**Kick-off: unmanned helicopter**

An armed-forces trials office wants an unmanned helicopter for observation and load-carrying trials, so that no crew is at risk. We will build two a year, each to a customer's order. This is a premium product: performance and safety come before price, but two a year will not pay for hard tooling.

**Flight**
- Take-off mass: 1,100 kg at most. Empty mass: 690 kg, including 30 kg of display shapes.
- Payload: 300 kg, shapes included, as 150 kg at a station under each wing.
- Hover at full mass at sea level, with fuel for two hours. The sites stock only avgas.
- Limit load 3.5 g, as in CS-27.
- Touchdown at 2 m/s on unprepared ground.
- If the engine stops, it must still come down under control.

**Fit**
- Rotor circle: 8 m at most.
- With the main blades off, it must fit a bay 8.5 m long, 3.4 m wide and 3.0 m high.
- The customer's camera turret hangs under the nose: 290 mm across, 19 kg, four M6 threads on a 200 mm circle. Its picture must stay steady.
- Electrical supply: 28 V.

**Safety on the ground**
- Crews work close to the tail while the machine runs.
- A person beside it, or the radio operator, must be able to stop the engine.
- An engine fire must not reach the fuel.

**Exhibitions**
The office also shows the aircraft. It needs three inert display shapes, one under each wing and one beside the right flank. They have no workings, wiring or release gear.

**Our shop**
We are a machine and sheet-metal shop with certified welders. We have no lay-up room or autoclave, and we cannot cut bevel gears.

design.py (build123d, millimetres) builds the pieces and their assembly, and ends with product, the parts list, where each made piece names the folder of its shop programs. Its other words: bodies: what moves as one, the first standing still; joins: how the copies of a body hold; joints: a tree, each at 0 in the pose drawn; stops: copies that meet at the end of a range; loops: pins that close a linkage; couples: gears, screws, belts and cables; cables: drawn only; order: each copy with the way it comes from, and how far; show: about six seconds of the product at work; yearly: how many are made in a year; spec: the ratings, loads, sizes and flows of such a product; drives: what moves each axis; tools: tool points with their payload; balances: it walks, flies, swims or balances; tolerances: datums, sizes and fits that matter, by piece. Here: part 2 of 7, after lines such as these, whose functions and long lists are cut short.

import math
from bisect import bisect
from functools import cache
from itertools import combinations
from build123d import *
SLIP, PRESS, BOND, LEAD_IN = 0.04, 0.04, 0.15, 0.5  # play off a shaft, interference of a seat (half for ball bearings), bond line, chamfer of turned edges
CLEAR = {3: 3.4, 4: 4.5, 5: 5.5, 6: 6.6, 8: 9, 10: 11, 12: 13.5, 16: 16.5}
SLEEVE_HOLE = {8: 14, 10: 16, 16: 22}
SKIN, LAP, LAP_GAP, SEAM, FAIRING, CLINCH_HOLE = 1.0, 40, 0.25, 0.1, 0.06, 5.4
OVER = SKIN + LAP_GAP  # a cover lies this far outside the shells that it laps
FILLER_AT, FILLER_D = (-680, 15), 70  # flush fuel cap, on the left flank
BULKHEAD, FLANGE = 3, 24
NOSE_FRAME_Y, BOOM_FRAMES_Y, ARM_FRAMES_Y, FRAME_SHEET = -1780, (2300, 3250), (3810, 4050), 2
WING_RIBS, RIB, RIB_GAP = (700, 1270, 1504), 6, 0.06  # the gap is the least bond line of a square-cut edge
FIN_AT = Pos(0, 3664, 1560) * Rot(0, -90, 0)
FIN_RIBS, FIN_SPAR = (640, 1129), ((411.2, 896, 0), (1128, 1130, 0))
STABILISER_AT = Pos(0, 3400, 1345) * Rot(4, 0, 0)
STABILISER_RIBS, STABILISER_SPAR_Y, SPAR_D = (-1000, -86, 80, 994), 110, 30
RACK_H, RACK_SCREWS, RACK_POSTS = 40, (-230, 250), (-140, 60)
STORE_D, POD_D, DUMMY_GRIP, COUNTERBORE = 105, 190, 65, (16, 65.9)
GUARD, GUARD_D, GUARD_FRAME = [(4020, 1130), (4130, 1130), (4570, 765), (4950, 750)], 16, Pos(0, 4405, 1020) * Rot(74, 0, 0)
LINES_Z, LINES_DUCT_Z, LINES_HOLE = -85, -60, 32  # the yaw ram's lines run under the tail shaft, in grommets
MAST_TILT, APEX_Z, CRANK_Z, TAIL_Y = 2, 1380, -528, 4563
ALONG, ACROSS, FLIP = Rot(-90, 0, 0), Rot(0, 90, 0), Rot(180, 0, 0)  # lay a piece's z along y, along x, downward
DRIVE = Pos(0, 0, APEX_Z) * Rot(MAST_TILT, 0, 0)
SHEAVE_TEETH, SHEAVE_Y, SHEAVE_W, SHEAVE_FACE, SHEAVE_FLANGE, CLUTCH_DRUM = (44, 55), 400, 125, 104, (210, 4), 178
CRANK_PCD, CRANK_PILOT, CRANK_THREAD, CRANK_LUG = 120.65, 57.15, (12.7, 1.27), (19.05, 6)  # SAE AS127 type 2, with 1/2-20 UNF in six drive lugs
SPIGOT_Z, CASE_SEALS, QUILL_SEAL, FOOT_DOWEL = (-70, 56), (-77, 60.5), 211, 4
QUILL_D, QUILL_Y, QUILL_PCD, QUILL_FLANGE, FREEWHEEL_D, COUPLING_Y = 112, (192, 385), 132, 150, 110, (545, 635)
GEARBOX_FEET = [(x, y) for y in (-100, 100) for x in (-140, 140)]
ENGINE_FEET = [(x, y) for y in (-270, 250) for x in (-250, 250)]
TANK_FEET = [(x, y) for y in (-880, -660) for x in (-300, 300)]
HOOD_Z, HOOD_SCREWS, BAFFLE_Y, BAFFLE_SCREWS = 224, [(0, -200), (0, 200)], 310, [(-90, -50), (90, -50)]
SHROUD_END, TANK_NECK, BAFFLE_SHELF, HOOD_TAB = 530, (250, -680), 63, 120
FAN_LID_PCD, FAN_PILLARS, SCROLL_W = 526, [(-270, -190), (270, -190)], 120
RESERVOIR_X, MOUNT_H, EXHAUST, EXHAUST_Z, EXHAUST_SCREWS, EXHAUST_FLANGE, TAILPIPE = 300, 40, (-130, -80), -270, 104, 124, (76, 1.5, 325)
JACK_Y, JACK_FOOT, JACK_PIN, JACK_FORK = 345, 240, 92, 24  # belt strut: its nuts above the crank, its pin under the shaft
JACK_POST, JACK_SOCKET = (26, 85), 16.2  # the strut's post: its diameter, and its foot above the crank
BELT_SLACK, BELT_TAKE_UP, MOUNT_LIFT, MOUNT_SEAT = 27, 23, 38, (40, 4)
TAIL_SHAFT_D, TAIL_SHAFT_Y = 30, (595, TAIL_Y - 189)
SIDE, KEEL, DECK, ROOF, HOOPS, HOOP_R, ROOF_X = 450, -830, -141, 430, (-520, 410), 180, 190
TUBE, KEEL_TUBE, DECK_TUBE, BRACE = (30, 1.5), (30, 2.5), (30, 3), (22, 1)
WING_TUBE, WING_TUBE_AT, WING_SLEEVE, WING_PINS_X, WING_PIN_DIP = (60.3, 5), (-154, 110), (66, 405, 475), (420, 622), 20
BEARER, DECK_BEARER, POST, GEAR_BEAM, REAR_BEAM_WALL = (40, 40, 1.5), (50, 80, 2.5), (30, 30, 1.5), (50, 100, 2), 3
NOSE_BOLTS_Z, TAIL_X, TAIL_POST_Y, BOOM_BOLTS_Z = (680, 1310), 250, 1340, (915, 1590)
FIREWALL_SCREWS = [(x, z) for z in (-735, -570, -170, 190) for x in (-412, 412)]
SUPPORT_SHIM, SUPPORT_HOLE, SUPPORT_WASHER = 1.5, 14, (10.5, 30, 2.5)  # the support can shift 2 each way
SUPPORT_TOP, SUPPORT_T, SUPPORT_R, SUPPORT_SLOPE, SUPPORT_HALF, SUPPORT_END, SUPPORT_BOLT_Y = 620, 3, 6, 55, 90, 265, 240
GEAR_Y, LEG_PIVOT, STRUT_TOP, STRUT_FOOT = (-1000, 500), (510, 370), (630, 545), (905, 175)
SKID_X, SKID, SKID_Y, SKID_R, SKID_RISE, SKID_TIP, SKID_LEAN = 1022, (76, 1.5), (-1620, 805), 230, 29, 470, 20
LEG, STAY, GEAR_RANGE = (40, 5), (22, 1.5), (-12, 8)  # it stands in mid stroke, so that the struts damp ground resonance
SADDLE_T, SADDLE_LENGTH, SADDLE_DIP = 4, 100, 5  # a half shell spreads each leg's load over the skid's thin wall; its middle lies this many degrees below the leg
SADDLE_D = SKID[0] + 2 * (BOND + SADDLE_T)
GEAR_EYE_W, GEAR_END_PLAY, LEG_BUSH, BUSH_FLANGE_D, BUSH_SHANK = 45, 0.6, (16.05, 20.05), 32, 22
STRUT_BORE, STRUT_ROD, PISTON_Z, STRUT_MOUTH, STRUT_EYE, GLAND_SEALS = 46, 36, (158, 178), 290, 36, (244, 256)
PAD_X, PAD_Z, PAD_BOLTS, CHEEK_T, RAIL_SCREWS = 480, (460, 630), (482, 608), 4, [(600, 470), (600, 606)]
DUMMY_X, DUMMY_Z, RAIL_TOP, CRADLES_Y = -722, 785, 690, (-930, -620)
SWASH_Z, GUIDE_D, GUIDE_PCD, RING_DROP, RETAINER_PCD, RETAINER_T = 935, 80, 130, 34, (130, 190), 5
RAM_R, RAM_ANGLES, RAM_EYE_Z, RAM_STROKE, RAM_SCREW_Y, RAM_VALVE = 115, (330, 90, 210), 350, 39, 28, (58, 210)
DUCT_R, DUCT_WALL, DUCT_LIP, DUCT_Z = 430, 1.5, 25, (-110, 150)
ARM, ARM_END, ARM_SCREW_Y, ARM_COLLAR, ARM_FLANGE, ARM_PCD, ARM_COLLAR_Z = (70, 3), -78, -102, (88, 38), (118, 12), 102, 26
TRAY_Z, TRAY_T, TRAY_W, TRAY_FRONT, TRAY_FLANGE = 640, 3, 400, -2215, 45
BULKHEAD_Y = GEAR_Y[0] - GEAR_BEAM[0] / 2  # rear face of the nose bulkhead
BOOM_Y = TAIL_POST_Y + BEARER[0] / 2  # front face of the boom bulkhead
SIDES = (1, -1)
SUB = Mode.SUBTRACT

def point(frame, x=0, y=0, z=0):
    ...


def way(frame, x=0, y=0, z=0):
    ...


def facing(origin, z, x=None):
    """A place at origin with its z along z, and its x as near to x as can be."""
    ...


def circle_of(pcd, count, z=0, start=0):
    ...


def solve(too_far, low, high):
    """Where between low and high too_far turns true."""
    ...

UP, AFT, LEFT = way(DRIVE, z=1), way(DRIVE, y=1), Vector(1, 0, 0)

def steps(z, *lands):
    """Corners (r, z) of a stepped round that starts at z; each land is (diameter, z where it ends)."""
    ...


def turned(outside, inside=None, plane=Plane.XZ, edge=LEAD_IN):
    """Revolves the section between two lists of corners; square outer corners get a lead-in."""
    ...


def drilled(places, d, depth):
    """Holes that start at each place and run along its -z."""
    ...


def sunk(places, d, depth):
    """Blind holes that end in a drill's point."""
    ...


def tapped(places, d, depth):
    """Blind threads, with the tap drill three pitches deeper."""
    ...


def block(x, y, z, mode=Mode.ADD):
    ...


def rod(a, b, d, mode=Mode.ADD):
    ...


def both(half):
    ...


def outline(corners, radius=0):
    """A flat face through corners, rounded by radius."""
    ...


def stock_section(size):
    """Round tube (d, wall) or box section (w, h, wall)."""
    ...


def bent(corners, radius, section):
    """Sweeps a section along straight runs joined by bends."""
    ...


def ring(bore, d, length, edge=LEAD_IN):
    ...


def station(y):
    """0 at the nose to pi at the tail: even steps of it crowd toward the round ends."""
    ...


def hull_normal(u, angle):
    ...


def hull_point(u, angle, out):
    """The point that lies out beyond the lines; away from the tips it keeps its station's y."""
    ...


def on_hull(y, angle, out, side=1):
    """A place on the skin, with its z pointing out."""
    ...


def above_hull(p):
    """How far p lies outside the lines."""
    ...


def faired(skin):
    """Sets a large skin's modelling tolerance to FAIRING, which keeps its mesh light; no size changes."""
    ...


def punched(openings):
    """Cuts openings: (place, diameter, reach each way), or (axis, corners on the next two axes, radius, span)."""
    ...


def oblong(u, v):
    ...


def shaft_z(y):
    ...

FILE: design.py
def upright(y):
    """Stands a plate drawn in (x, z) up, with its underside at y and its top toward the nose."""
    return Pos(0, y, 0) * Rot(90, 0, 0)


def window(x, z, radius):
    return [("Z", oblong(x, z), radius, both(2 * FLANGE))]


def holes(xs, zs, d):
    return [(Pos(x, z), d, 6) for x in xs for z in zs]


def hanger_holes(y):
    return holes([0], [shaft_z(y + 10)], 48) + holes(both(45), [shaft_z(y + 10)], CLEAR[8])


def lines_hole(y):
    return holes([0], [shaft_z(y) + LINES_Z], LINES_HOLE)


def arm_holes(y):
    screws = [(Pos(0, shaft_z(y)) * p, CLEAR[8], 6) for p in circle_of(ARM_PCD, 6)]
    return holes([0], [shaft_z(y + FRAME_SHEET / 2)], ARM[0] + 2 * BOND) + screws + window(both(60), (1300, 1390), 30) + lines_hole(y)


HANGER_FACES = [y + FRAME_SHEET for y in (BOOM_Y, *BOOM_FRAMES_Y)]
BOOM_WINDOWS = window(both(190), (820, 1330), 100) + window((290, 400), (1010, 1430), 50) + window((-400, -290), (1010, 1430), 50)
BOOM_WINDOWS += window((90, 195), (1390, 1620), 50) + window((-195, -90), (1390, 1620), 50)
NOSE_WINDOWS = window(both(390), (720, 1580), 190) + window(both(365), (420, 580), 60)
GEAR_NOTCHES = [("Z", oblong((s * 430, s * 560), (425, PAD_Z[1] + 4)), 10, both(2 * FLANGE)) for s in SIDES]
FRAMES = {  # y of the web's front, thickness, the way along y that the bonding flange points, openings
    "nose_frame": (NOSE_FRAME_Y, FRAME_SHEET, 1, window(both(TRAY_W / 2 + 0.2), (TRAY_Z - TRAY_FLANGE, 1000), 2) + window((235, 335), (620, 850), 45) + window((-335, -235), (620, 850), 45)),
    "nose_bulkhead": (BULKHEAD_Y - BULKHEAD, BULKHEAD, 1, NOSE_WINDOWS + GEAR_NOTCHES + holes(both(SIDE), NOSE_BOLTS_Z, CLEAR[10])),
    "boom_bulkhead": (BOOM_Y, FRAME_SHEET, -1, BOOM_WINDOWS + hanger_holes(HANGER_FACES[0]) + holes(both(TAIL_X), BOOM_BOLTS_Z, CLEAR[10])),
    "front_boom_frame": (BOOM_FRAMES_Y[0], FRAME_SHEET, -1, window(both(200), (1010, 1335), 120) + hanger_holes(HANGER_FACES[1]) + lines_hole(BOOM_FRAMES_Y[0])),
    "rear_boom_frame": (BOOM_FRAMES_Y[1], FRAME_SHEET, -1, window(both(70), (1250, 1370), 50) + hanger_holes(HANGER_FACES[2]) + lines_hole(BOOM_FRAMES_Y[1])),
    "front_arm_frame": (ARM_FRAMES_Y[0], FRAME_SHEET, 1, arm_holes(ARM_FRAMES_Y[0])),
    "rear_arm_frame": (ARM_FRAMES_Y[1], FRAME_SHEET, 1, arm_holes(ARM_FRAMES_Y[1]) + holes([0], [GUARD[0][1]], GUARD_D + 0.5)),
}


def frame_form(name, inset, depth):
    """The solid that a frame's outside (inset 0) or inside (one thickness) encloses, flat in (x, z)."""
    y, thickness, toward, _ = FRAMES[name]
    floor = y + thickness * (toward < 0)
    rims = [[], []]
    for angle in range(0, 360, 5):
        near, far = (hull_point(station(floor + toward * d), angle, -BOND - inset) for d in (0, FLANGE))
        normal = hull_normal(station(floor), angle)
        out = Vector(normal.X, 0, normal.Z).normalized()
        near += out * min((far - near).dot(out) - 0.2, 0)  # the flange keeps some draft
        for rim, d in zip(rims, (inset, depth)):
            p = near + (far - near) * (d / FLANGE)
            rim.append(Vector(p.X + SEAM * out.X, p.Z, y + thickness - floor - toward * d))
    wires = [Wire([Edge.make_spline(rim, periodic=True, parameters=list(range(len(rim) + 1)))]) for rim in rims]
    form = Solid.make_loft(wires, True)
    return form.fillet(3 * thickness - inset, form.faces().sort_by(Axis.Z)[-1 if toward > 0 else 0].edges())


def frame(name):
    outside, inside = frame_form(name, 0, FLANGE), frame_form(name, FRAMES[name][1], FLANGE + 1)
    with BuildPart() as part:
        add(outside)
        add(inside, mode=SUB)
        punched(FRAMES[name][3])
    return faired(part.part)


def make_nose_frame():
    return frame("nose_frame")


def make_nose_bulkhead():
    return frame("nose_bulkhead")


def make_boom_bulkhead():
    return frame("boom_bulkhead")


def make_front_boom_frame():
    return frame("front_boom_frame")


def make_rear_boom_frame():
    return frame("rear_boom_frame")


def make_front_arm_frame():
    return frame("front_arm_frame")


def make_rear_arm_frame():
    return frame("rear_arm_frame")


BOOM_FITTING, BOOM_WEB_FOOT = (25, 80), 240
BOOM_WEB_X = TAIL_X - BOOM_FITTING[0] / 2 - BOND  # its outer face


def make_boom_fitting():
    """A tapped bar, bonded to the side of the boom web."""
    side, length = BOOM_FITTING
    with BuildPart() as part:
        block(both(side / 2), both(side / 2), (0, length))
        tapped([FLIP], 10, 25)
    return part.part


def make_boom_web():
    """Flat in (y, z). It leads two boom bolts' pull into the crown and the keel of the shell."""
    front, edges = HANGER_FACES[0] + BOND, []
    for s in SIDES:
        stations = [front + BOOM_WEB_FOOT * k / 12 for k in range(13)]
        edge = [(y, APEX_Z + s * solve(lambda h: above_hull(Vector(BOOM_WEB_X, y, APEX_Z + s * h)) > -RIB_GAP, 0, 900)) for y in stations]
        edges.append(edge + [(edge[-1][0], edge[-1][1] - s * 12), (front + BOOM_FITTING[1], edge[-1][1] - s * 110)])
    with BuildPart() as part:
        extrude(outline(edges[0] + edges[1][::-1]), RIB)
        drilled([(front + BOOM_FITTING[1] / 2, sum(BOOM_BOLTS_Z) / 2 + 70 * k, RIB) for k in range(-3, 4)], 50, RIB)
    return part.part


def make_guard_frame():
    """Flat below its top edge. It stands square to the keel under the duct, and the tail guard bears in its notch."""
    own = GUARD_FRAME.inverse()

    def on_face(angle, z):
        def at(y):
            return point(own, *hull_point(station(y), angle, -RIB_GAP))

        return at(solve(lambda y: at(y).Z < z, GUARD[1][0], GUARD[2][0]))

    rim = [min((on_face(a, z) for z in (0, RIB)), key=lambda p: above_hull(point(GUARD_FRAME, p.X, p.Y))) for a in range(-140, -39, 4)]
    high, low = (point(own, 0, *p) for p in GUARD[1:3])
    run = (low - high).normalized()
    notch_top = high.Y + ((RIB - high.Z) * run.Y - GUARD_D / 2) / run.Z + 2 * BOND
    with BuildPart() as part:
        with BuildSketch():
            with BuildLine():
                edge = Spline([(p.X, p.Y) for p in rim])
                Line(edge @ 1, edge @ 0)
            make_face()
            add(outline(oblong(both(200), (0, 400))), mode=SUB)
            with Locations((0, notch_top - 50)):
                SlotOverall(100, GUARD_D + 0.6, 90, mode=SUB)
        extrude(amount=RIB)
    return part.part


def make_tail_guard():
    with BuildPart() as part:
        bent([(0, *p) for p in GUARD], 48, Face(Wire.make_circle(GUARD_D / 2)))
    return part.part


def duct_section():
    """In (radius, along the axis): the throat, the round inlet lip and its skirt."""
    with BuildSketch() as section:
        with Locations((DUCT_R + DUCT_LIP, DUCT_Z[0])):
            Circle(DUCT_LIP)
            Circle(DUCT_LIP - DUCT_WALL, mode=SUB)
            Rectangle(3 * DUCT_LIP, DUCT_LIP, align=(Align.CENTER, Align.MIN), mode=SUB)
        add(outline(oblong((DUCT_R, DUCT_R + DUCT_WALL), DUCT_Z)))
        add(outline(oblong((DUCT_R + 2 * DUCT_LIP - DUCT_WALL, DUCT_R + 2 * DUCT_LIP), (DUCT_Z[0], -50))))
    return section.sketch


DUCT_HOLES = [(0, ARM[0] + 2 * BOND), (math.degrees(math.asin(-LINES_DUCT_Z / DUCT_R)), LINES_HOLE)]  # angle below the shaft, diameter: the arm, the yaw ram's lines


def make_duct_ring():
    """The lip is slit from a bent tube, and welded to the rolled throat and skirt."""
    section = duct_section()
    with BuildPart() as part:
        revolve(Plane.XZ * section, Axis.Z)
        for angle, d in DUCT_HOLES:
            drilled([Rot(0, 0, angle) * Pos(0, 30 - DUCT_R, 0) * ALONG], d, 45)
    return part.part


# ================================================================ sawn and notched members
def node(y, z, x=SIDE):
    return point(DRIVE, x, y, z)


def keel_z(y):
    return node(0, KEEL).Z + (y - node(0, KEEL).Y) * AFT.Z / AFT.Y


def opposite(p):
    return Vector(-Vector(p).X, Vector(p).Y, Vector(p).Z)


def cross_brace(a, b, start, end):
    """From part of the way along the right stay to part of the way along the left one, which runs from a to b."""
    return BRACE, opposite(a + (b - a) * start), a + (b - a) * end, (opposite(b - a), TUBE[0]), (b - a, TUBE[0])


def at_gear(xz, y, side=1):
    return Vector(side * xz[0], y, xz[1])


SKID_AXIS = (SKID_X, SKID[0] / 2)
LEG_WAY = (at_gear(SKID_AXIS, 0) - at_gear(LEG_PIVOT, 0)).normalized()
BEAM_Z, BEAM_HALF = sum(PAD_Z) / 2, GEAR_BEAM[0] / 2
BEAM_TOP = BEAM_Z + GEAR_BEAM[1] / 2
NOSE_POST_Y, STAY_END_Y = BULKHEAD_Y + POST[0] / 2, TAIL_POST_Y - BEARER[0] / 2
WAIST = WING_TUBE_AT[1]
UPPER_STAY = (node(HOOPS[1], WAIST), Vector(TAIL_X, STAY_END_Y, 1540))
LOWER_STAY = (Vector(SIDE - 5, GEAR_Y[1] + BEAM_HALF, keel_z(GEAR_Y[1])), Vector(TAIL_X, STAY_END_Y, 870))
WING_PIN = -AFT.rotate(Axis.X, WING_PIN_DIP)  # the bolts cross the wing tube near its neutral axis
# An end is (direction, d): notched round a tube of that diameter along the direction, or with d = 0 sawn square to it
ON_RAIL, ON_POST, ON_CROSS, ON_WING = (AFT, TUBE[0]), (UP, TUBE[0]), (LEFT, TUBE[0]), (LEFT, WING_SLEEVE[0])
FLAT_X, FLAT_Y, FLAT_Z = (LEFT, 0), (Vector(0, 1, 0), 0), (Vector(0, 0, 1), 0)
MEMBERS = {  # section, from, to, the two ends; the first copy's place
    "keel_tube": (KEEL_TUBE, *((SIDE, y, keel_z(y)) for y in (GEAR_Y[0] + BEAM_HALF, GEAR_Y[1] - BEAM_HALF)), FLAT_Y, FLAT_Y),
    "deck_tube": (DECK_TUBE, node(HOOPS[0], DECK), node(HOOPS[1], DECK), ON_POST, ON_POST),
    "front_waist_tube": (TUBE, node(HOOPS[0], WAIST), node(*WING_TUBE_AT), ON_POST, ON_WING),
    "rear_waist_tube": (TUBE, node(*WING_TUBE_AT), node(HOOPS[1], WAIST), ON_WING, ON_POST),
    "wing_tube": (WING_TUBE, node(*WING_TUBE_AT, -640), node(*WING_TUBE_AT, 640), FLAT_X, FLAT_X),
    "side_diagonal": (STAY, node(35, DECK), node(360, KEEL), ON_RAIL, ON_RAIL),
    "upper_diagonal": (BRACE, node(HOOPS[0], WAIST - 45), node(HOOPS[0] + 275, DECK), ON_POST, ON_RAIL),
    "left_roof_diagonal": (BRACE, node(HOOPS[1], ROOF, ROOF_X + 45), node(-90, WAIST), ON_CROSS, ON_RAIL),
    "roof_brace": (BRACE, node(HOOPS[1], DECK + 60), node(HOOPS[1], ROOF, 40), ON_POST, ON_CROSS),
    "deck_brace": (BRACE, node(HOOPS[0] + 40, DECK), node(GEARBOX_FEET[0][1] - DECK_BEARER[0] / 2, DECK, 90), ON_RAIL, (AFT, 0)),
    "nose_diagonal": (BRACE, node(-960, KEEL), node(HOOPS[0], -200), ON_RAIL, ON_POST),
    "nose_tube": (TUBE, (SIDE, BULKHEAD_Y + POST[0], 1230), node(HOOPS[0], WAIST), FLAT_Y, ON_POST),
    "nose_post": (POST, (SIDE, NOSE_POST_Y, BEAM_TOP), (SIDE, NOSE_POST_Y, 1340), FLAT_Z, FLAT_Z),
    "gear_beam": (GEAR_BEAM, (12 - PAD_X, GEAR_Y[0], BEAM_Z), (PAD_X - 12, GEAR_Y[0], BEAM_Z), FLAT_X, FLAT_X),
    "rear_gear_beam": ((*GEAR_BEAM[:2], REAR_BEAM_WALL), (12 - PAD_X, GEAR_Y[1], BEAM_Z), (PAD_X - 12, GEAR_Y[1], BEAM_Z), FLAT_X, FLAT_X),
    "tank_bearer": (BEARER, node(TANK_FEET[0][1], KEEL, -SIDE), node(TANK_FEET[0][1], KEEL), ON_RAIL, ON_RAIL),
    "engine_bearer": (BEARER, node(ENGINE_FEET[0][1], KEEL, -SIDE), node(ENGINE_FEET[0][1], KEEL), ON_RAIL, ON_RAIL),
    "gearbox_bearer": (DECK_BEARER, node(GEARBOX_FEET[0][1], DECK, -SIDE), node(GEARBOX_FEET[0][1], DECK), ON_RAIL, ON_RAIL),
    "roof_rail": (POST, node(HOOPS[0], ROOF, ROOF_X), node(HOOPS[1], ROOF, ROOF_X), ON_CROSS, ON_CROSS),
    "left_upper_stay": (TUBE, *UPPER_STAY, ON_POST, FLAT_Y),
    "lower_stay": (TUBE, *LOWER_STAY, FLAT_Y, FLAT_Y),
    "left_tail_diagonal": (BRACE, node(HOOPS[1], DECK), (TAIL_X, STAY_END_Y, 945), ON_POST, FLAT_Y),
    "upper_brace": cross_brace(*UPPER_STAY, 0.08, 0.86),
    "lower_brace": cross_brace(*LOWER_STAY, 0.12, 0.88),
    "tail_post": (BEARER, (TAIL_X, TAIL_POST_Y, 840), (TAIL_X, TAIL_POST_Y, 1620), FLAT_Z, FLAT_Z),
    "leg": (LEG, at_gear(LEG_PIVOT, GEAR_Y[0]), at_gear(SKID_AXIS, GEAR_Y[0]), (FLAT_Y[0], 42), (FLAT_Y[0], SADDLE_D)),
    "drag_stay": (STAY, *(at_gear(LEG_PIVOT, y) + LEG_WAY * s for y, s in zip(GEAR_Y, (75, 530))), (LEG_WAY, LEG[0]), (LEG_WAY, LEG[0])),
    "side_rail": ((50, 90, 2), *((DUMMY_X, y + s * (BEAM_HALF + CHEEK_T), RAIL_TOP - 25) for y, s in zip(GEAR_Y, both(1))), FLAT_Y, FLAT_Y),
    "fin_spar": ((SPAR_D, 2), *(point(FIN_AT, *p) for p in FIN_SPAR), FLAT_Z, FLAT_Z),
    "stabiliser_spar": ((SPAR_D, 2), *(point(STABILISER_AT, x, STABILISER_SPAR_Y) for x in both(STABILISER_RIBS[-1])), FLAT_X, FLAT_X),
    "tail_arm": (ARM, node(ARM_FRAMES_Y[0] - 45, 0, 0), node(TAIL_Y + ARM_END, 0, 0), (AFT, 0), (AFT, 0)),
    "tail_shaft": ((TAIL_SHAFT_D, 2), node(TAIL_SHAFT_Y[0], 0, 0), node(TAIL_SHAFT_Y[1], 0, 0), (AFT, 0), (AFT, 0)),
}
for name in ("roof_diagonal", "upper_stay", "tail_diagonal"):
    size, start, end, *cuts = MEMBERS[f"left_{name}"]
    MEMBERS[f"right_{name}"] = (size, opposite(start), opposite(end), *cuts)
ARM_FLANGES = [upright(y) * Pos(0, shaft_z(y)) for y in ARM_FRAMES_Y]
ARM_COLLARS = [p * Rot(MAST_TILT, 0, 0) for p in ARM_FLANGES]
CROSS_HOLES = {  # through both walls: the point midway between them, direction, diameter
    "wing_tube": [(node(*WING_TUBE_AT, s * x), WING_PIN, 10.1) for s in SIDES for x in WING_PINS_X],
    "nose_post": [((SIDE, NOSE_POST_Y, z), (0, 1, 0), SLEEVE_HOLE[10]) for z in NOSE_BOLTS_Z],
    "tank_bearer": [(node(y, KEEL, x), UP, SLEEVE_HOLE[10]) for x, y in TANK_FEET[:2]],
    "engine_bearer": [(node(y, KEEL, x), UP, SLEEVE_HOLE[16]) for x, y in ENGINE_FEET[:2]],
    "gearbox_bearer": [(node(GEARBOX_FEET[0][1], DECK, x), UP, SLEEVE_HOLE[10]) for x in (*both(GEARBOX_FEET[1][0]), RESERVOIR_X)],
    "roof_rail": [(node(y, ROOF, ROOF_X), UP, SLEEVE_HOLE[10]) for y in both(SUPPORT_BOLT_Y)],
    "tail_post": [((TAIL_X, TAIL_POST_Y, z), (0, 1, 0), SLEEVE_HOLE[10]) for z in BOOM_BOLTS_Z],
    "side_rail": [((DUMMY_X + x, y, RAIL_TOP - 25), (0, 0, 1), SLEEVE_HOLE[8]) for y in CRADLES_Y for x in both(28)],
    "tail_arm": [(node(TAIL_Y + ARM_SCREW_Y, 0, 0), along, 8.2) for along in (UP, LEFT)]
    + [(point(collar, z=ARM_COLLAR_Z), along, 8.2) for collar in ARM_COLLARS for along in (UP, LEFT)],
    "tail_shaft": [(node(COUPLING_Y[1] - 16, 0, 0), LEFT, 10.1)],
}


def member_at(name):
    """A member's own frame: z along it from its first node."""
    _, a, b, *_ = MEMBERS[name]
    run = (Vector(b) - Vector(a)).normalized()
    return facing(a, run, run.cross(LEFT) if abs(run.X) < 0.999 else AFT if "bearer" in name else (0, 1, 0))


def member_ends(name):
    """For each end, in the member's frame: z of its node, z of the saw cut, direction, notch diameter."""
    size, a, b, *ends = MEMBERS[name]
    found = []
    for z, inward, (along, d) in zip((0, (Vector(b) - Vector(a)).length), SIDES, ends):
        along = way(member_at(name).inverse(), *along).normalized()
        found.append((z, z + inward * d / 4, along, d))
    return found


def member(name):
    size, ends, own = MEMBERS[name][0], member_ends(name), member_at(name).inverse()
    section = stock_section(size)
    with BuildPart() as part:
        extrude(Plane.XY.offset(-60) * section, ends[1][0] + 120)
        for (z, sawn, along, d), keep in zip(ends, (Keep.TOP, Keep.BOTTOM)):
            split(bisect_by=Plane((0, 0, sawn), z_dir=(0, 0, 1) if d else along * along.Z), keep=keep)
            if d:
                rod(Vector(0, 0, z) - along * 80, Vector(0, 0, z) + along * 80, d + BOND, SUB)
        for at, along, d in CROSS_HOLES.get(name, ()):
            drilled([own * facing(at, along) * Pos(0, 0, 50)], d, 100)
    return part.part


def make_keel_tube():
    return member("keel_tube")


def make_deck_tube():
    return member("deck_tube")


def make_front_waist_tube():
    return member("front_waist_tube")


def make_rear_waist_tube():
    return member("rear_waist_tube")


def make_wing_tube():
    return member("wing_tube")


def make_side_diagonal():
    return member("side_diagonal")


def make_nose_diagonal():
    return member("nose_diagonal")


def make_nose_tube():
    return member("nose_tube")


def make_nose_post():
    return member("nose_post")


def make_gear_beam():
    return member("gear_beam")


def make_rear_gear_beam():
    return member("rear_gear_beam")


def make_tank_bearer():
    return member("tank_bearer")


def make_engine_bearer():
    return member("engine_bearer")


def make_gearbox_bearer():
    return member("gearbox_bearer")


def make_roof_rail():
    return member("roof_rail")


def make_upper_diagonal():
    return member("upper_diagonal")


def make_left_roof_diagonal():
    return member("left_roof_diagonal")


def make_right_roof_diagonal():
    return member("right_roof_diagonal")


def make_roof_brace():
    return member("roof_brace")


def make_deck_brace():
    return member("deck_brace")


def make_left_upper_stay():
    return member("left_upper_stay")


def make_right_upper_stay():
    return member("right_upper_stay")


def make_lower_stay():
    return member("lower_stay")


def make_left_tail_diagonal():
    return member("left_tail_diagonal")


def make_right_tail_diagonal():
    return member("right_tail_diagonal")


def make_upper_brace():
    return member("upper_brace")


def make_lower_brace():
    return member("lower_brace")


def make_tail_post():
    return member("tail_post")


def make_leg():
    return member("leg")


def make_drag_stay():
    return member("drag_stay")


def make_side_rail():
    return member("side_rail")


def make_fin_spar():
    return member("fin_spar")


def make_stabiliser_spar():
    return member("stabiliser_spar")


def make_tail_arm():
    return member("tail_arm")


def make_tail_shaft():
    return member("tail_shaft")


def sleeve(bolt, length):
    """Welded through a box section, so that the bolt cannot crush it."""
    return ring(CLEAR[bolt], SLEEVE_HOLE[bolt] - BOND, length)


def make_bearer_sleeve():
    return sleeve(10, BEARER[1])


def make_jack_sleeve():
    return sleeve(16, BEARER[1])

def make_deck_sleeve():
    """It stands proud as a hollow dowel, and is welded from below with the sump as its jig."""
    return sleeve(10, DECK_BEARER[1] + FOOT_DOWEL)


def make_post_sleeve():
    return sleeve(10, POST[0])


def make_rail_sleeve():
    return sleeve(8, 50)


HOOP_PATH = [(-SIDE, 0, KEEL + TUBE[0] / 4), (-SIDE, 0, ROOF), (SIDE, 0, ROOF), (SIDE, 0, KEEL + TUBE[0] / 4)]
WING_POST = (110, 50, 3)  # wide at its foot and at its head, thick


def make_wing_post():
    """Flat in (y, z) about the wing tube. It is thin, so that it bends along when the loaded wings sag."""
    foot, head, thickness = WING_POST
    low = DECK + TUBE[0] / 2 - WAIST + BOND / 2
    with BuildPart() as part:
        extrude(outline([(-foot / 2, low), (foot / 2, low), (foot / 2, -50), (head / 2, -20), (-head / 2, -20), (-foot / 2, -50)]), thickness)
        drilled([(0, 0, thickness)], WING_SLEEVE[0] + BOND, thickness)
    return part.part


def make_wing_sleeve():
    """Welded into the lattice; the tempered wing tube slides through, and is never welded."""
    d, inboard, outboard = WING_SLEEVE
    with BuildPart() as part:
        turned(steps(inboard, (d, outboard)), steps(inboard, (WING_TUBE[0] + 0.3, outboard)))
        drilled([radial(0, d, WING_PINS_X[0])], 10.1, 2 * d)
    return part.part


def make_hoop():
    with BuildPart() as part:
        bent(HOOP_PATH, HOOP_R, stock_section(TUBE))
        drilled([Pos(x, 20, KEEL) * ALONG for x in both(SIDE)], TUBE[0] + BOND, 40)
    return part.part


def make_firewall_tab():
    """About its screw; it laps the front of the hoop."""
    with BuildPart() as part:
        extrude(outline(oblong((-14, SIDE - FIREWALL_SCREWS[1][0] + 6), both(14)), 4), 5)
        drilled([(0, 0, 5)], 5, 5)
    return part.part


FIREWALL_T, LOOM_PASS, LOOM_HOLE, FUEL_PASS, FIREWALL_LAP, FIREWALL_GAP = 0.4, (-250, -110), 70, (330, -720), (398, 433), 8
LANES = {  # each cable's diameter, and its place in the firewall's grommet
    "ram 1": (6, -18, -4), "ram 2": (6, 9, 24), "ram 3": (6, -26, 1), "yaw ram": (5, 5, 19), "speed pickup": (5, 21, 9), "chip detector": (5, 13, 15),
    "governor": (8, 14, -4), "right magneto": (5, -12, 24), "left magneto": (5, 23, 15), "starter": (14, -14, -17), "alternator": (11, 18, -16),
}
FIREWALL_PRESS = 0.3  # the seal's lip is drawn this far into the skin
FIREWALL = DRIVE * upright(HOOPS[0] - TUBE[0] / 2 - 5)


def firewall_section(out):
    """The hull's section in the firewall's plane, this far outside the lines."""
    rim = []
    for angle in range(0, 360, 5):
        y = FIREWALL.position.Y
        for _ in range(3):
            at = point(FIREWALL.inverse(), *hull_point(station(y), angle, out))
            y += at.Z
        rim.append(Vector(at.X, at.Y))
    return Face(Wire([Edge.make_spline(rim, periodic=True)]))


def make_firewall():
    """With its two cheeks and the seal round them, it closes the whole section between the tank and the engine."""
    with BuildPart() as part:
        with BuildSketch():
            add(firewall_section(-FIREWALL_GAP))
            Rectangle(2 * FIREWALL_LAP[1], 3000, mode=Mode.INTERSECT)
        extrude(amount=FIREWALL_T)
        drilled([(*p, FIREWALL_T) for p in FIREWALL_SCREWS], CLEAR[5], FIREWALL_T)
        drilled([(*LOOM_PASS, FIREWALL_T)], LOOM_HOLE, FIREWALL_T)
        drilled([(*FUEL_PASS, FIREWALL_T)], CLEAR[12], FIREWALL_T)
    return part.part


def make_firewall_cheek():
    """It slides in from the side round three tubes; fireproof sealant closes the slots."""
    with BuildPart() as part:
        with BuildSketch():
            add(firewall_section(-FIREWALL_GAP))
            add(outline(oblong((FIREWALL_LAP[0], 700), both(1500))), mode=Mode.INTERSECT)
            for size, *ends in (MEMBERS[name][:3] for name in ("keel_tube", "nose_diagonal", "nose_tube")):
                a, b = (point(FIREWALL.inverse(), *p) for p in ends)
                with Locations((SIDE + size[0] / 2 - 48, a.Y + (b.Y - a.Y) * a.Z / (a.Z - b.Z))):
                    RectangleRounded(100, size[0] / (a - b).normalized().Z + 4, size[0] / 2, mode=SUB)
        extrude(amount=FIREWALL_T)
        drilled([(*p, FIREWALL_T) for p in FIREWALL_SCREWS[1::2]], CLEAR[5], FIREWALL_T)
    return part.part


def make_firewall_seal():
    """Its lip presses on the covers and the belly."""
    with BuildPart() as part:
        with BuildSketch():
            add(firewall_section(OVER + FIREWALL_PRESS))
            add(firewall_section(-25), mode=SUB)
        extrude(amount=2)
    return part.part


def make_grommet():
    """A solid plug that grips each cable in a bore of its own."""
    with BuildPart() as part:
        turned(steps(-8, (LOOM_HOLE + 10, 0), (LOOM_HOLE, FIREWALL_T), (LOOM_HOLE + 6, 6)), edge=0)
        for d, x, z in LANES.values():
            drilled([(x, z, 6)], d, 14)
    return part.part


FUEL_LINE, TANK_GAP, FUEL_BORE, FUEL_COIL, UNION_END = FIREWALL * Pos(*FUEL_PASS), 35, 8, (0, 75, 18), 24
TANK_OUTLET = DRIVE.inverse() * FUEL_LINE * Pos(0, 0, TANK_GAP) * FLIP


def make_fuel_valve():
    """Screwed into the tank's outlet, ahead of the firewall. It shuts without current."""
    with BuildPart() as part:
        turned(steps(FIREWALL_T, (36, TANK_GAP), (16, TANK_GAP + 12)), steps(FIREWALL_T, (12, 12), (FUEL_BORE, TANK_GAP + 12)))
        rod((0, 10, FUEL_COIL[2]), FUEL_COIL, 28)
    return part.part


def support_flat():
    """Along the mast support's blank from its middle: the two bend lines, the bolts, the end."""
    slope = math.radians(SUPPORT_SLOPE)
    rise = SUPPORT_TOP - SUPPORT_T - ROOF - POST[0] / 2 - SUPPORT_SHIM
    setback, allowance = (SUPPORT_R + SUPPORT_T / 2) * math.tan(slope / 2), slope * (SUPPORT_R + 0.43 * SUPPORT_T)
    first = SUPPORT_HALF - setback + allowance / 2
    second = first + rise / math.sin(slope) - 2 * setback + allowance
    shift = second + allowance / 2 - (SUPPORT_HALF + rise / math.tan(slope) + setback)
    return first, second, SUPPORT_BOLT_Y + shift, SUPPORT_END + shift


SUPPORT_WIDTHS, SUPPORT_WINDOW, SUPPORT_BORE = (82, 215), (-59, 58), 92  # window: along the slope from its middle, diameter
SUPPORT_ARCH, SUPPORT_WEB_ARCH = (155, 100, 50), (155, 80, 90)  # between the feet: half its width below and above, and its rise
SUPPORT_WEB_T, SUPPORT_WEB_INSET, SUPPORT_WEB_NOTCH = 1.5, 5, (40, 65)  # the notches pass the push rods
SUPPORT_LEVELS = (SUPPORT_TOP - SUPPORT_T / 2, ROOF + SUPPORT_SHIM + (POST[0] + SUPPORT_T) / 2)  # the middle of the plate, on top and at the feet
SUPPORT_KNEE = SUPPORT_HALF + (SUPPORT_LEVELS[0] - SUPPORT_LEVELS[1]) / math.tan(math.radians(SUPPORT_SLOPE))
SUPPORT_TAPER = (support_flat()[1] - support_flat()[0]) / 2 - 20
SUPPORT_FACE = Pos(0, (SUPPORT_HALF + SUPPORT_KNEE) / 2, sum(SUPPORT_LEVELS) / 2) * Rot(-SUPPORT_SLOPE, 0, 0)  # the middle of the rear slope; y runs down it
SUPPORT_WEB_CORNERS = [point(SUPPORT_FACE, x - SUPPORT_WEB_INSET, y, -SUPPORT_T / 2 - SEAM) for x, y in zip(SUPPORT_WIDTHS, both(SUPPORT_TAPER))]
SUPPORT_WEB_FALL = Vector(0, 1, 0).cross(SUPPORT_WEB_CORNERS[0] - SUPPORT_WEB_CORNERS[1])  # square to the left web, and as long as that is high


def arch(size, y):
    """An opening that rises from y toward -y, and is open the other way."""
    below, above, rise = size
    return outline(symmetric([(below, y + 150), (below, y), (above, y - rise)]), 10)


def make_mast_support():
    """The pyramid that braces the mast against ground resonance. One folded plate makes its top, its front and rear and its four feet."""
    (top, foot), (narrow, wide), taper = SUPPORT_LEVELS, SUPPORT_WIDTHS, SUPPORT_TAPER
    with BuildPart() as part:
        with BuildLine() as middle:
            FilletPolyline((0, 0, top), (0, SUPPORT_HALF, top), (0, SUPPORT_KNEE, foot), (0, SUPPORT_END, foot), radius=SUPPORT_R + SUPPORT_T / 2)
        with BuildSketch(Plane.XZ), Locations((0, top)):
            Rectangle(2 * wide, SUPPORT_T)
        sweep(path=middle.wire())
        with BuildSketch(SUPPORT_FACE):
            for s in SIDES:
                add(outline([(s * narrow, -250), (s * narrow, -taper), (s * wide, taper), (s * 250, taper), (s * 250, -250)]))
            add(arch(SUPPORT_ARCH, taper))
        extrude(amount=120, both=True, mode=SUB)
        drilled([SUPPORT_FACE * Pos(0, SUPPORT_WINDOW[0], 5)], SUPPORT_WINDOW[1], 10)
        drilled([(x, SUPPORT_BOLT_Y, foot + 5) for x in both(ROOF_X)], SUPPORT_HOLE, 10)
        mirror(about=Plane.XZ)
        drilled([(0, 0, SUPPORT_TOP)], SUPPORT_BORE, SUPPORT_T)
        drilled(circle_of(GUIDE_PCD, 4, SUPPORT_TOP, 45), CLEAR[8], SUPPORT_T)
    return part.part


def make_support_web():
    """A side of the pyramid, welded in under both slopes; y runs down it."""
    (top, foot), height, (width, depth) = SUPPORT_WEB_CORNERS, SUPPORT_WEB_FALL.length, SUPPORT_WEB_NOTCH
    with BuildPart() as part:
        with BuildSketch():
            add(outline(symmetric([(top.Y, 0), (foot.Y, height)])))
            add(arch(SUPPORT_WEB_ARCH, height + 5), mode=SUB)
            with Locations([(x, 0) for x in both(RAM_R * math.sin(math.radians(RAM_ANGLES[0])))]):
                SlotOverall(2 * depth, width, rotation=90, mode=SUB)
        extrude(amount=SUPPORT_WEB_T)
    return part.part


# ================================================================ landing gear
def gear_plate(thickness, d):
    """Flat in (y, z)."""
    with BuildPart() as part:
        extrude(outline(oblong(both(BEAM_HALF), PAD_Z), 2), thickness)
        drilled([(0, z, thickness) for z in PAD_BOLTS], d, thickness)
    return part.part


def make_gear_pad():
    plate = gear_plate(12, 12)
    with BuildPart() as part:
        add(plate)
        extrude(Pos(0, BEAM_Z) * outline(oblong(both(13), both(34)), 8), 12, mode=SUB)  # vents the beam for welding
    return part.part


def make_bracket_web():
    return gear_plate(8, CLEAR[12])


def make_bracket_cheek():
    with BuildPart() as part:
        extrude(outline([(PAD_X, 342), (535, 342), (665, 520), (665, 570), (622, PAD_Z[1]), (PAD_X, PAD_Z[1])], 8), CHEEK_T)
        drilled([(*p, CHEEK_T) for p in (LEG_PIVOT, STRUT_TOP)], 16, CHEEK_T)
        drilled([(*p, CHEEK_T) for p in RAIL_SCREWS], CLEAR[8], CHEEK_T)
    return part.part


def make_gear_pin():
    grip = 2 * (BEAM_HALF + CHEEK_T)
    with BuildPart() as part:
        turned(steps(-grip - 16, (12, -grip - 3), (9.4, -grip), (16 - SLIP, 0), (26, 6)))
    return part.part


def make_leg_eye():
    return ring(20, 42, GEAR_EYE_W)


def make_leg_bush():
    """Its bore is sized last, after pressing in, and greased."""
    return ring(*LEG_BUSH, GEAR_EYE_W)


def make_flanged_leg_bush():
    """One in each end of a front eye. Its bore is sized last, after pressing in, and greased."""
    (bore, d), flange = LEG_BUSH, BEAM_HALF - (GEAR_EYE_W + GEAR_END_PLAY) / 2
    with BuildPart() as part:
        turned(steps(-BUSH_SHANK, (d, 0), (BUSH_FLANGE_D, flange)), steps(-BUSH_SHANK, (bore, flange)))
    return part.part


def make_strut_lug():
    """About its pin; x runs down the leg."""
    height = (at_gear(STRUT_FOOT, 0) - at_gear(LEG_PIVOT, 0)).cross(LEG_WAY).length - LEG[0] / 2
    with BuildPart() as part:
        with BuildSketch() as side:
            add(outline([(-40, -height), (40, -height), (14, 20), (-14, 20)]))
            fillet(side.vertices().group_by(Axis.Y)[-1], 16)
        extrude(amount=12)
        drilled([(0, 0, 12)], 16, 12)
    return part.part


def skid_path():
    corner = Vector(0, SKID_Y[0] - SKID_R * math.tan(math.radians(SKID_RISE / 2)), 0)
    return [Vector(0, SKID_Y[1], 0), corner, corner + Vector(0, corner.Y - SKID_Y[0] - SKID_TIP, 0).rotate(Axis.X, -SKID_RISE)]


def make_skid():
    with BuildPart() as part:
        bent(skid_path(), SKID_R, stock_section(SKID))
    return part.part


def make_skid_saddle():
    with BuildPart() as part:
        extrude(stock_section((SADDLE_D, SADDLE_T)), SADDLE_LENGTH / 2, both=True)
        split(bisect_by=Plane.YZ)
    return part.part


def make_skid_plug():
    with BuildPart() as part:
        turned(steps(-20, (SKID[0] - 2 * SKID[1] - BOND, 0), (SKID[0], 4)) + [(SKID[0] / 2 - 8, 10)], steps(-20, (64, 0), (0, 10)))
    return part.part


def strut_length(swing=0):
    foot = (at_gear(STRUT_FOOT, 0) - at_gear(LEG_PIVOT, 0)).rotate(Axis.Y, -swing) + at_gear(LEG_PIVOT, 0)
    return (at_gear(STRUT_TOP, 0) - foot).length


STRUT_TRAVEL = [strut_length(swing) - strut_length() for swing in GEAR_RANGE[::-1]]
CHARGING_PORT, OIL_ROOM, ROD_HOLLOW = Pos(0, 29, 48) * ALONG, (36, 248), (28, 250)  # diameter and depth
ORIFICE, ORIFICE_THREAD = 3, (30, 1.5, 12)  # diameter, pitch, length


def barrel_blank():
    """The piston bottoms on the step."""
    inside = steps(-17, (0, PISTON_Z[0] + STRUT_TRAVEL[0]), (STRUT_BORE, STRUT_MOUTH - 24), (48.5, STRUT_MOUTH - 20), (48, STRUT_MOUTH))
    with BuildPart() as part:
        turned(steps(-17, (64, 60), (56, STRUT_MOUTH)), inside)
        drilled([(0, 0, STRUT_MOUTH)], *OIL_ROOM)
    return part.part


def make_strut_barrel():
    blank, flat = barrel_blank(), BEAM_HALF + CHEEK_T
    with BuildPart() as part:
        add(blank)
        for s in SIDES:
            block(both(40), (s * 17, s * 40), (-17, 34), SUB)
        for x in (both(6.2), (flat, 50), (-50, -flat)):
            extrude(Plane.XZ * outline(oblong(x, (-40, 33)), 5.5), 20, both=True, mode=SUB)
        drilled([ACROSS * Pos(0, 0, 40)], 16, 80)
        extrude(CHARGING_PORT * outline(oblong(both(20), both(20))), 4, mode=SUB)  # the seat of the valve's bonded seal
        drilled([CHARGING_PORT], 8, 22)
    return part.part


def make_strut_rod():
    """It drives oil through the orifice into its hollow, against nitrogen: at full length 100 cm3, at 41 bar behind and 27 in front.
    1100 kg stand at 50 of the 69 of stroke. A landing at 2 m/s takes 62, at 175 bar and 7.6 kN on a rear leg; one at 2.5 m/s, 250 bar."""
    shoulder, (d, _, length), low = strut_length() - STRUT_EYE, ORIFICE_THREAD, PISTON_Z[0]
    with BuildPart() as part:
        outside = steps(low, (STRUT_BORE - 0.1, PISTON_Z[1]), (STRUT_ROD - 0.06, shoulder), (9.4, shoulder + 3), (12, shoulder + 16))
        turned(outside, steps(low, (d, low + length), (d + 0.5, low + length + 4), (ROD_HOLLOW[0], low + ROD_HOLLOW[1]), (0, shoulder + 16)))
        drilled(circle_of(41, 2, PISTON_Z[1]), 3, PISTON_Z[1] - low)
    return part.part


def make_strut_orifice():
    """Screwed into the piston, with a pin spanner"""
    d, _, length = ORIFICE_THREAD
    with BuildPart() as part:
        turned(steps(-4, (d + 4, 0), (d - 2.4, 3), (d, length - 1)))
        drilled([(0, 0, length)], 12, length)
        drilled([(0, 0, 0)], ORIFICE, 4)
        sunk([p * FLIP for p in circle_of(22, 2, -4)], 4, 3)
    return part.part


def make_strut_gland():
    low, top, (rod_seal, bore_seal) = PISTON_Z[1] + STRUT_TRAVEL[1], STRUT_MOUTH + 6, GLAND_SEALS
    spigot = (STRUT_BORE - SLIP, bore_seal - 2), (STRUT_BORE - 5, bore_seal + 2), (STRUT_BORE - SLIP, STRUT_MOUTH - 18)
    with BuildPart() as part:
        outside = steps(low, *spigot, (48, STRUT_MOUTH - 3), (45.6, STRUT_MOUTH), (56, top))
        turned(outside, steps(low, (STRUT_ROD, rod_seal - 2), (STRUT_ROD + 5, rod_seal + 2), (STRUT_ROD, top)))
        drilled(circle_of(46, 2, top), 4, 4)
    return part.part


def make_strut_eye():
    """About its pin; the rod screws in along x."""
    with BuildPart() as part:
        with BuildSketch():
            Circle(STRUT_ROD / 2)
            add(outline(oblong((0, STRUT_EYE), both(STRUT_ROD / 2))))
        extrude(amount=GEAR_EYE_W / 2, both=True)
        drilled([(0, 0, BEAM_HALF)], 16, 2 * BEAM_HALF)
        tapped([Pos(STRUT_EYE, 0, 0) * ACROSS], 12, 18)
    return part.part


def make_charging_valve():
    with BuildPart() as part:
        turned(steps(-10, (8, 0), (13, 5), (8, 16)))
    return part.part


# ================================================================ display shapes: inert, closed, without any workings
def rail_plate(inner):
    with BuildPart() as part:
        extrude(outline([(-inner, 425), (-690, 435), (DUMMY_X - 52, 630), (DUMMY_X - 52, RAIL_TOP + 4), (-inner - 20, RAIL_TOP + 4)], 8), 5)
        drilled([(-STRUT_TOP[0] - 10, STRUT_TOP[1], 5)], 76, 5)
        drilled([(-x, z, 5) for x, z in RAIL_SCREWS], CLEAR[8], 5)
    return part.part


def make_front_rail_plate():
    return rail_plate(515)


def make_rear_rail_plate():
    return rail_plate(572)


def make_cradle():
    """Flat in (x, z) about the dummy's axis."""
    with BuildPart() as part:
        extrude(outline(oblong(both(45), (RAIL_TOP - DUMMY_Z, -58))), 40)
        drilled([(0, 0, 40)], 140 + 2 * BOND, 40)
        tapped([facing((x, RAIL_TOP - DUMMY_Z, 20), (0, -1, 0)) for x in both(28)], 8, 17)
    return part.part


DUMMY_Y, DUMMY_PCD = (-1836, -1030, -470), 56  # tip of the rods, front and rear of the body


def make_dummy_body():
    _, front, rear = DUMMY_Y
    with BuildPart() as part:
        turned(steps(front, (105, front + 60), (140, rear - 70), (110, rear - 25), (60, rear)), edge=3)
        drilled([p * FLIP for p in circle_of(DUMMY_PCD, 4, front, 45)], 25.2, 40)
    return part.part


def make_dummy_rod():
    with BuildPart() as part:
        rod((0, 0, 0), (0, 0, DUMMY_Y[1] + 40 - DUMMY_Y[0] - 15), 25)
    return part.part


def make_dummy_tip():
    with BuildPart() as part:
        turned(steps(0, (94, 45)), edge=2)
        drilled(circle_of(DUMMY_PCD, 4, 45, 45), 25.2, 30)
    return part.part


def dummy_block(corners, length):
    with BuildPart() as part:
        extrude(outline(corners, 14), length)
        drilled([(0, 0, length)], 140 + 2 * BOND, length)
    return part.part


def make_dummy_hump():
    return dummy_block([(-58, 20), (58, 20), (62, 120), (30, 160), (-30, 160), (-62, 120)], 180)


def make_dummy_box():
    return dummy_block([(-50, 25), (85, 25), (85, 150), (166, 150), (166, 210), (60, 210), (40, 235), (-10, 235), (-50, 170)], 130)


def make_dummy_plate():
    with BuildPart() as part:
        extrude(outline(oblong(both(90), both(75)), 6), 3)
    return part.part


def make_hanger_bar():
    """Flat in (y, z) under the pylon: a plain bar with two feet."""
    with BuildPart() as part:
        with BuildSketch() as side:
            add(outline(oblong((RACK_SCREWS[0] - 30, RACK_SCREWS[1] + 30), (-20, 0)), 5))
            with Locations([(y, -RACK_H / 2) for y in RACK_POSTS]):
                Rectangle(50, RACK_H)
            fillet([v for v in side.vertices() if v.Y == -20 and RACK_SCREWS[0] < v.X < RACK_SCREWS[1]], 9)
        extrude(amount=15, both=True)
        drilled([Pos(y, 0, 0) * ALONG for y in RACK_SCREWS], CLEAR[10], 20)
        tapped([facing((y, -RACK_H, 0), (0, -1, 0)) for y in RACK_POSTS], 8, 18)
    return part.part


def hung(d, posts=RACK_POSTS):
    """Counterbored holes for the screws into the hanger bar, in a round that lies along z with -y up."""
    mouths = [Pos(0, d / 2, y) * ALONG for y in posts]
    drilled(mouths, CLEAR[8], d)
    sunk(mouths, COUNTERBORE[0], d - COUNTERBORE[1])


def make_blue_dummy():
    r = STORE_D / 2
    with BuildPart() as part:
        with BuildSketch(Plane.XZ):
            with BuildLine():
                nose = TangentArc((r, -230), (16, -385), tangent=(0, -1))
                Polyline(nose @ 1, (0, -385), (0, 440), (r, 440), (r, 370), (28, 310), (28, 290), (r, 110), nose @ 0)
            make_face()
        revolve(axis=Axis.Z)
        hung(STORE_D)
    return part.part


POD_Y, POD_WALL, POD_CAP, POD_FORMER = (-455, 480), 2, 20, 30  # a plain tube, glued shut at both ends
POD_PLUG, POD_DIMPLE, POD_DIMPLES = POD_D - 2 * POD_WALL - BOND, (50, 12), circle_of(104, 4, POD_CAP, 45)


def make_green_dummy():
    with BuildPart() as part:
        extrude(Pos(0, 0, POD_Y[0] + POD_CAP) * stock_section((POD_D, POD_WALL)), POD_Y[1] - POD_Y[0] - 2 * POD_CAP)
        hung(POD_D)
    return part.part


def make_dummy_former():
    with BuildPart() as part:
        turned(steps(-POD_FORMER / 2, (POD_PLUG, POD_FORMER / 2)), edge=2)
        hung(POD_D, [0])
    return part.part


def make_dummy_tail():
    with BuildPart() as part:
        turned(steps(-POD_CAP, (POD_PLUG, 0), (POD_D, POD_CAP)), edge=6)
    return part.part


def make_dummy_nose():
    cap = make_dummy_tail()
    with BuildPart() as part:
        add(cap)
        sunk(POD_DIMPLES, *POD_DIMPLE)
    return part.part


# ================================================================ engine and belt stage
OUTLET = Pos(*EXHAUST, EXHAUST_Z) * FLIP * Rot(0, 0, 90)
PILLAR_Y, ENGINE_FOOT_Z = ENGINE_FEET[-1][1] + 30, KEEL + BEARER[1] / 2 + MOUNT_LIFT + MOUNT_H - CRANK_Z
PILLAR_FEET = [Pos(x, PILLAR_Y, z) * ALONG for x, z in FAN_PILLARS]


def crankcase(room):
    return outline(oblong(both(115 + room), (-125 - room, 130 + room)), 50 + room)


def make_engine():
    """The outside of a flat six of the 540 cubic inch class, about its crank; the flange points aft."""
    with BuildPart() as barrel:
        fins = [land for k in range(8) for land in ((112, 138 + 18 * k), (150, 148 + 18 * k))]
        turned(steps(100, *fins), edge=0)
        block(both(78), both(80), (274, 385))
        block(both(55), both(62), (385, 422))
        rod((100, 30, 330), (100, 30, 90), 38)  # intake pipe
        rod((70, 30, 330), (119, 30, 330), 44)
    foot = ENGINE_FOOT_Z
    with BuildPart() as part:
        extrude(Plane.XZ.offset(-BAFFLE_Y) * crankcase(0), 690)
        rod((0, 300, 0), (0, 370, 0), 130)
        block(both(95), (-330, 280), (-245, -120))  # sump
        with Locations([Pos(0, y, 0) * Rot(0, 0, 90 - 90 * s) * ACROSS for s, y in CYLINDERS]):
            add(barrel.part)
        for (s, first), (_, last) in zip(CYLINDERS[::3], CYLINDERS[2::3]):
            across = sorted((s * 100, s * (HOOD[0] / 2 - 2)))
            block(across, (first, last), (0, SKIN))  # its own baffles: between the cylinders, and beside the one that stands out
            block(across, sorted((s * (BAFFLE_Y - 18), s * (BAFFLE_Y - 1))), (0, SKIN))
        for y in sorted({y for _, y in ENGINE_FEET}):
            block(both(285), (y - 30, y + 30), (foot, foot + 30))
        for x in both(62):
            rod((x, -370, 70), (x, -490, 70), 88)  # magnetos
        rod((0, -370, -50), (0, -470, -50), 80)  # hydraulic pump
        block(both(45), (-440, -320), (-230, -140))  # injector, with the governor's servo
        rod((150, 60, -170), (150, 215, -170), 120)  # alternator
        rod((-135, 60, -170), (-135, 215, -170), 90)  # starter
        rod((EXHAUST[0] - 10, -225, -185), (EXHAUST[0] - 10, 40, -185), 120)  # silencer
        rod((*EXHAUST, -200), (*EXHAUST, EXHAUST_Z), 86)
        rod((*EXHAUST, EXHAUST_Z + 14), (*EXHAUST, EXHAUST_Z), EXHAUST_FLANGE)
        drilled([OUTLET], TAILPIPE[0] + 0.4, 31)
        drilled([OUTLET * p for p in circle_of(EXHAUST_SCREWS, 2)], 8, 14)
        for x, y in HOOD_SCREWS:
            rod((x, y, 120), (x, y, HOOD_Z), 40)
        tapped([(x, y, HOOD_Z) for x, y in HOOD_SCREWS], 8, 14)
        tapped([Pos(x, y, foot) * FLIP for x, y in ENGINE_FEET], 10, 22)
        tapped([Pos(x, BAFFLE_Y, z) * ALONG for x, z in BAFFLE_SCREWS], 8, 14)
        tapped(PILLAR_FEET, 8, 14)
        rod((0, JACK_Y, 50), (0, JACK_Y, JACK_POST[1]), 40)
        drilled([(0, JACK_Y, JACK_POST[1])], JACK_SOCKET, 50)
        drilled([Pos(0, 370, 0) * ALONG], 60, 90)
    return part.part


NECK_TOP, FILLER = KEEL + BEARER[1] / 2 + 675, on_hull(*FILLER_AT, SKIN)


def make_filler_neck():
    mouth = DRIVE.inverse() * FILLER
    with BuildPart() as part:
        rod((*TANK_NECK, NECK_TOP - 30), (*TANK_NECK, NECK_TOP + 75), 64)
        rod((*TANK_NECK, NECK_TOP + 32), point(mouth, z=-15), 56)
        rod(point(mouth, z=-30), mouth.position, FILLER_D)
        drilled([(*TANK_NECK, NECK_TOP)], 50 - PRESS, 30)
    return part.part


def make_fuel_tank():
    floor = KEEL + BEARER[1] / 2
    with BuildPart() as part:
        block(both(410), (-970, -575), (floor, floor + 630))
        fillet(part.edges(), 50)
        rod((*TANK_NECK, floor + 620), (*TANK_NECK, NECK_TOP), 50)
        tapped([Pos(x, y, floor) * FLIP for x, y in TANK_FEET], 10, 18)
        drilled([TANK_OUTLET], 16, 16)
    return part.part


def make_crank_flange():
    lugs = circle_of(CRANK_PCD, 6, SHEAVE_Y + CRANK_LUG[1])
    with BuildPart() as part:
        turned(steps(280.2, (60 - SLIP, SHEAVE_Y - 18), (150, SHEAVE_Y), (CRANK_PILOT - SLIP, SHEAVE_Y + 6)))
        for lug in lugs:
            rod(lug.position, point(lug, z=-CRANK_LUG[1]), CRANK_LUG[0])
        drilled(lugs, CRANK_THREAD[0], 24)
    return part.part


def make_crank_screw():
    with BuildPart() as part:
        turned(steps(-31.75, (CRANK_THREAD[0], 0), (19.05, 12.7)), edge=0)
        hexagon(9.53, 6, 7, SUB)
    return part.part


def make_engine_mount():
    with BuildPart() as part:
        turned(steps(0, (60, MOUNT_H), (10, MOUNT_H + 18)))
        drilled([FLIP], 10, 18)
    return part.part


JACK_ENDS = (-BEARER[1] - BELT_SLACK - 10, MOUNT_LIFT - MOUNT_SEAT[1] - 3)  # of a mount jack's M16 thread, from the bearer's top


def mount_jack_blank():
    low, high = JACK_ENDS
    with BuildPart() as part:
        turned(steps(low - 10, (13, low), (16, high), (13, high + 3), (MOUNT_SEAT[0], MOUNT_LIFT), (7.8, MOUNT_LIFT + 3), (10, MOUNT_LIFT + 16)))
    return part.part


def make_mount_jack():
    """A nut above the bearer and one below set it and lock it, while a spanner holds its flats."""
    blank = mount_jack_blank()
    with BuildPart() as part:
        add(blank)
        for s in SIDES:
            block(both(10), (s * 5, s * 10), (JACK_ENDS[0] - 10, JACK_ENDS[0] - 2), SUB)
    return part.part


def make_tailpipe():
    with BuildPart() as part:
        extrude(stock_section(TAILPIPE[:2]), TAILPIPE[2])
    return part.part


def make_exhaust_flange():
    return lid(TAILPIPE[0] + 2 * BOND, EXHAUST_FLANGE, 3, circle_of(EXHAUST_SCREWS, 2), CLEAR[8])


def channel(width, flange, thickness, y):
    """A sheet with its underside on z = 0 and both edges folded down at a radius of one thickness."""
    with BuildSketch(Plane.XZ.offset(-y[1])) as section:
        add(outline(oblong(both(width / 2), (-2 * flange, thickness)), 2 * thickness))
        add(outline(oblong(both(width / 2 - thickness), (-3 * flange, 0)), thickness), mode=SUB)
        add(outline(oblong(both(width), (-3 * flange, thickness - flange))), mode=SUB)
    extrude(section.sketch, y[1] - y[0])


# Fresh air comes in round the mast and through the service door. The fan draws 1.6 kg/s of it into the hood, 1.1 of them up through the fins,
# the rest through the two oil coolers and the belt's slots. The throat (0.13 m2) and the fan's eye (0.086 m2) take 670 Pa and leave the fins 900.
# The fan's case blows all of it out through the belly, so that the bay stays under suction
HOOD = (800, HOOD_Z + SKIN, SKIN, (-BAFFLE_Y, SHROUD_END - SKIN - 0.5))  # width, flange, thickness, from and to
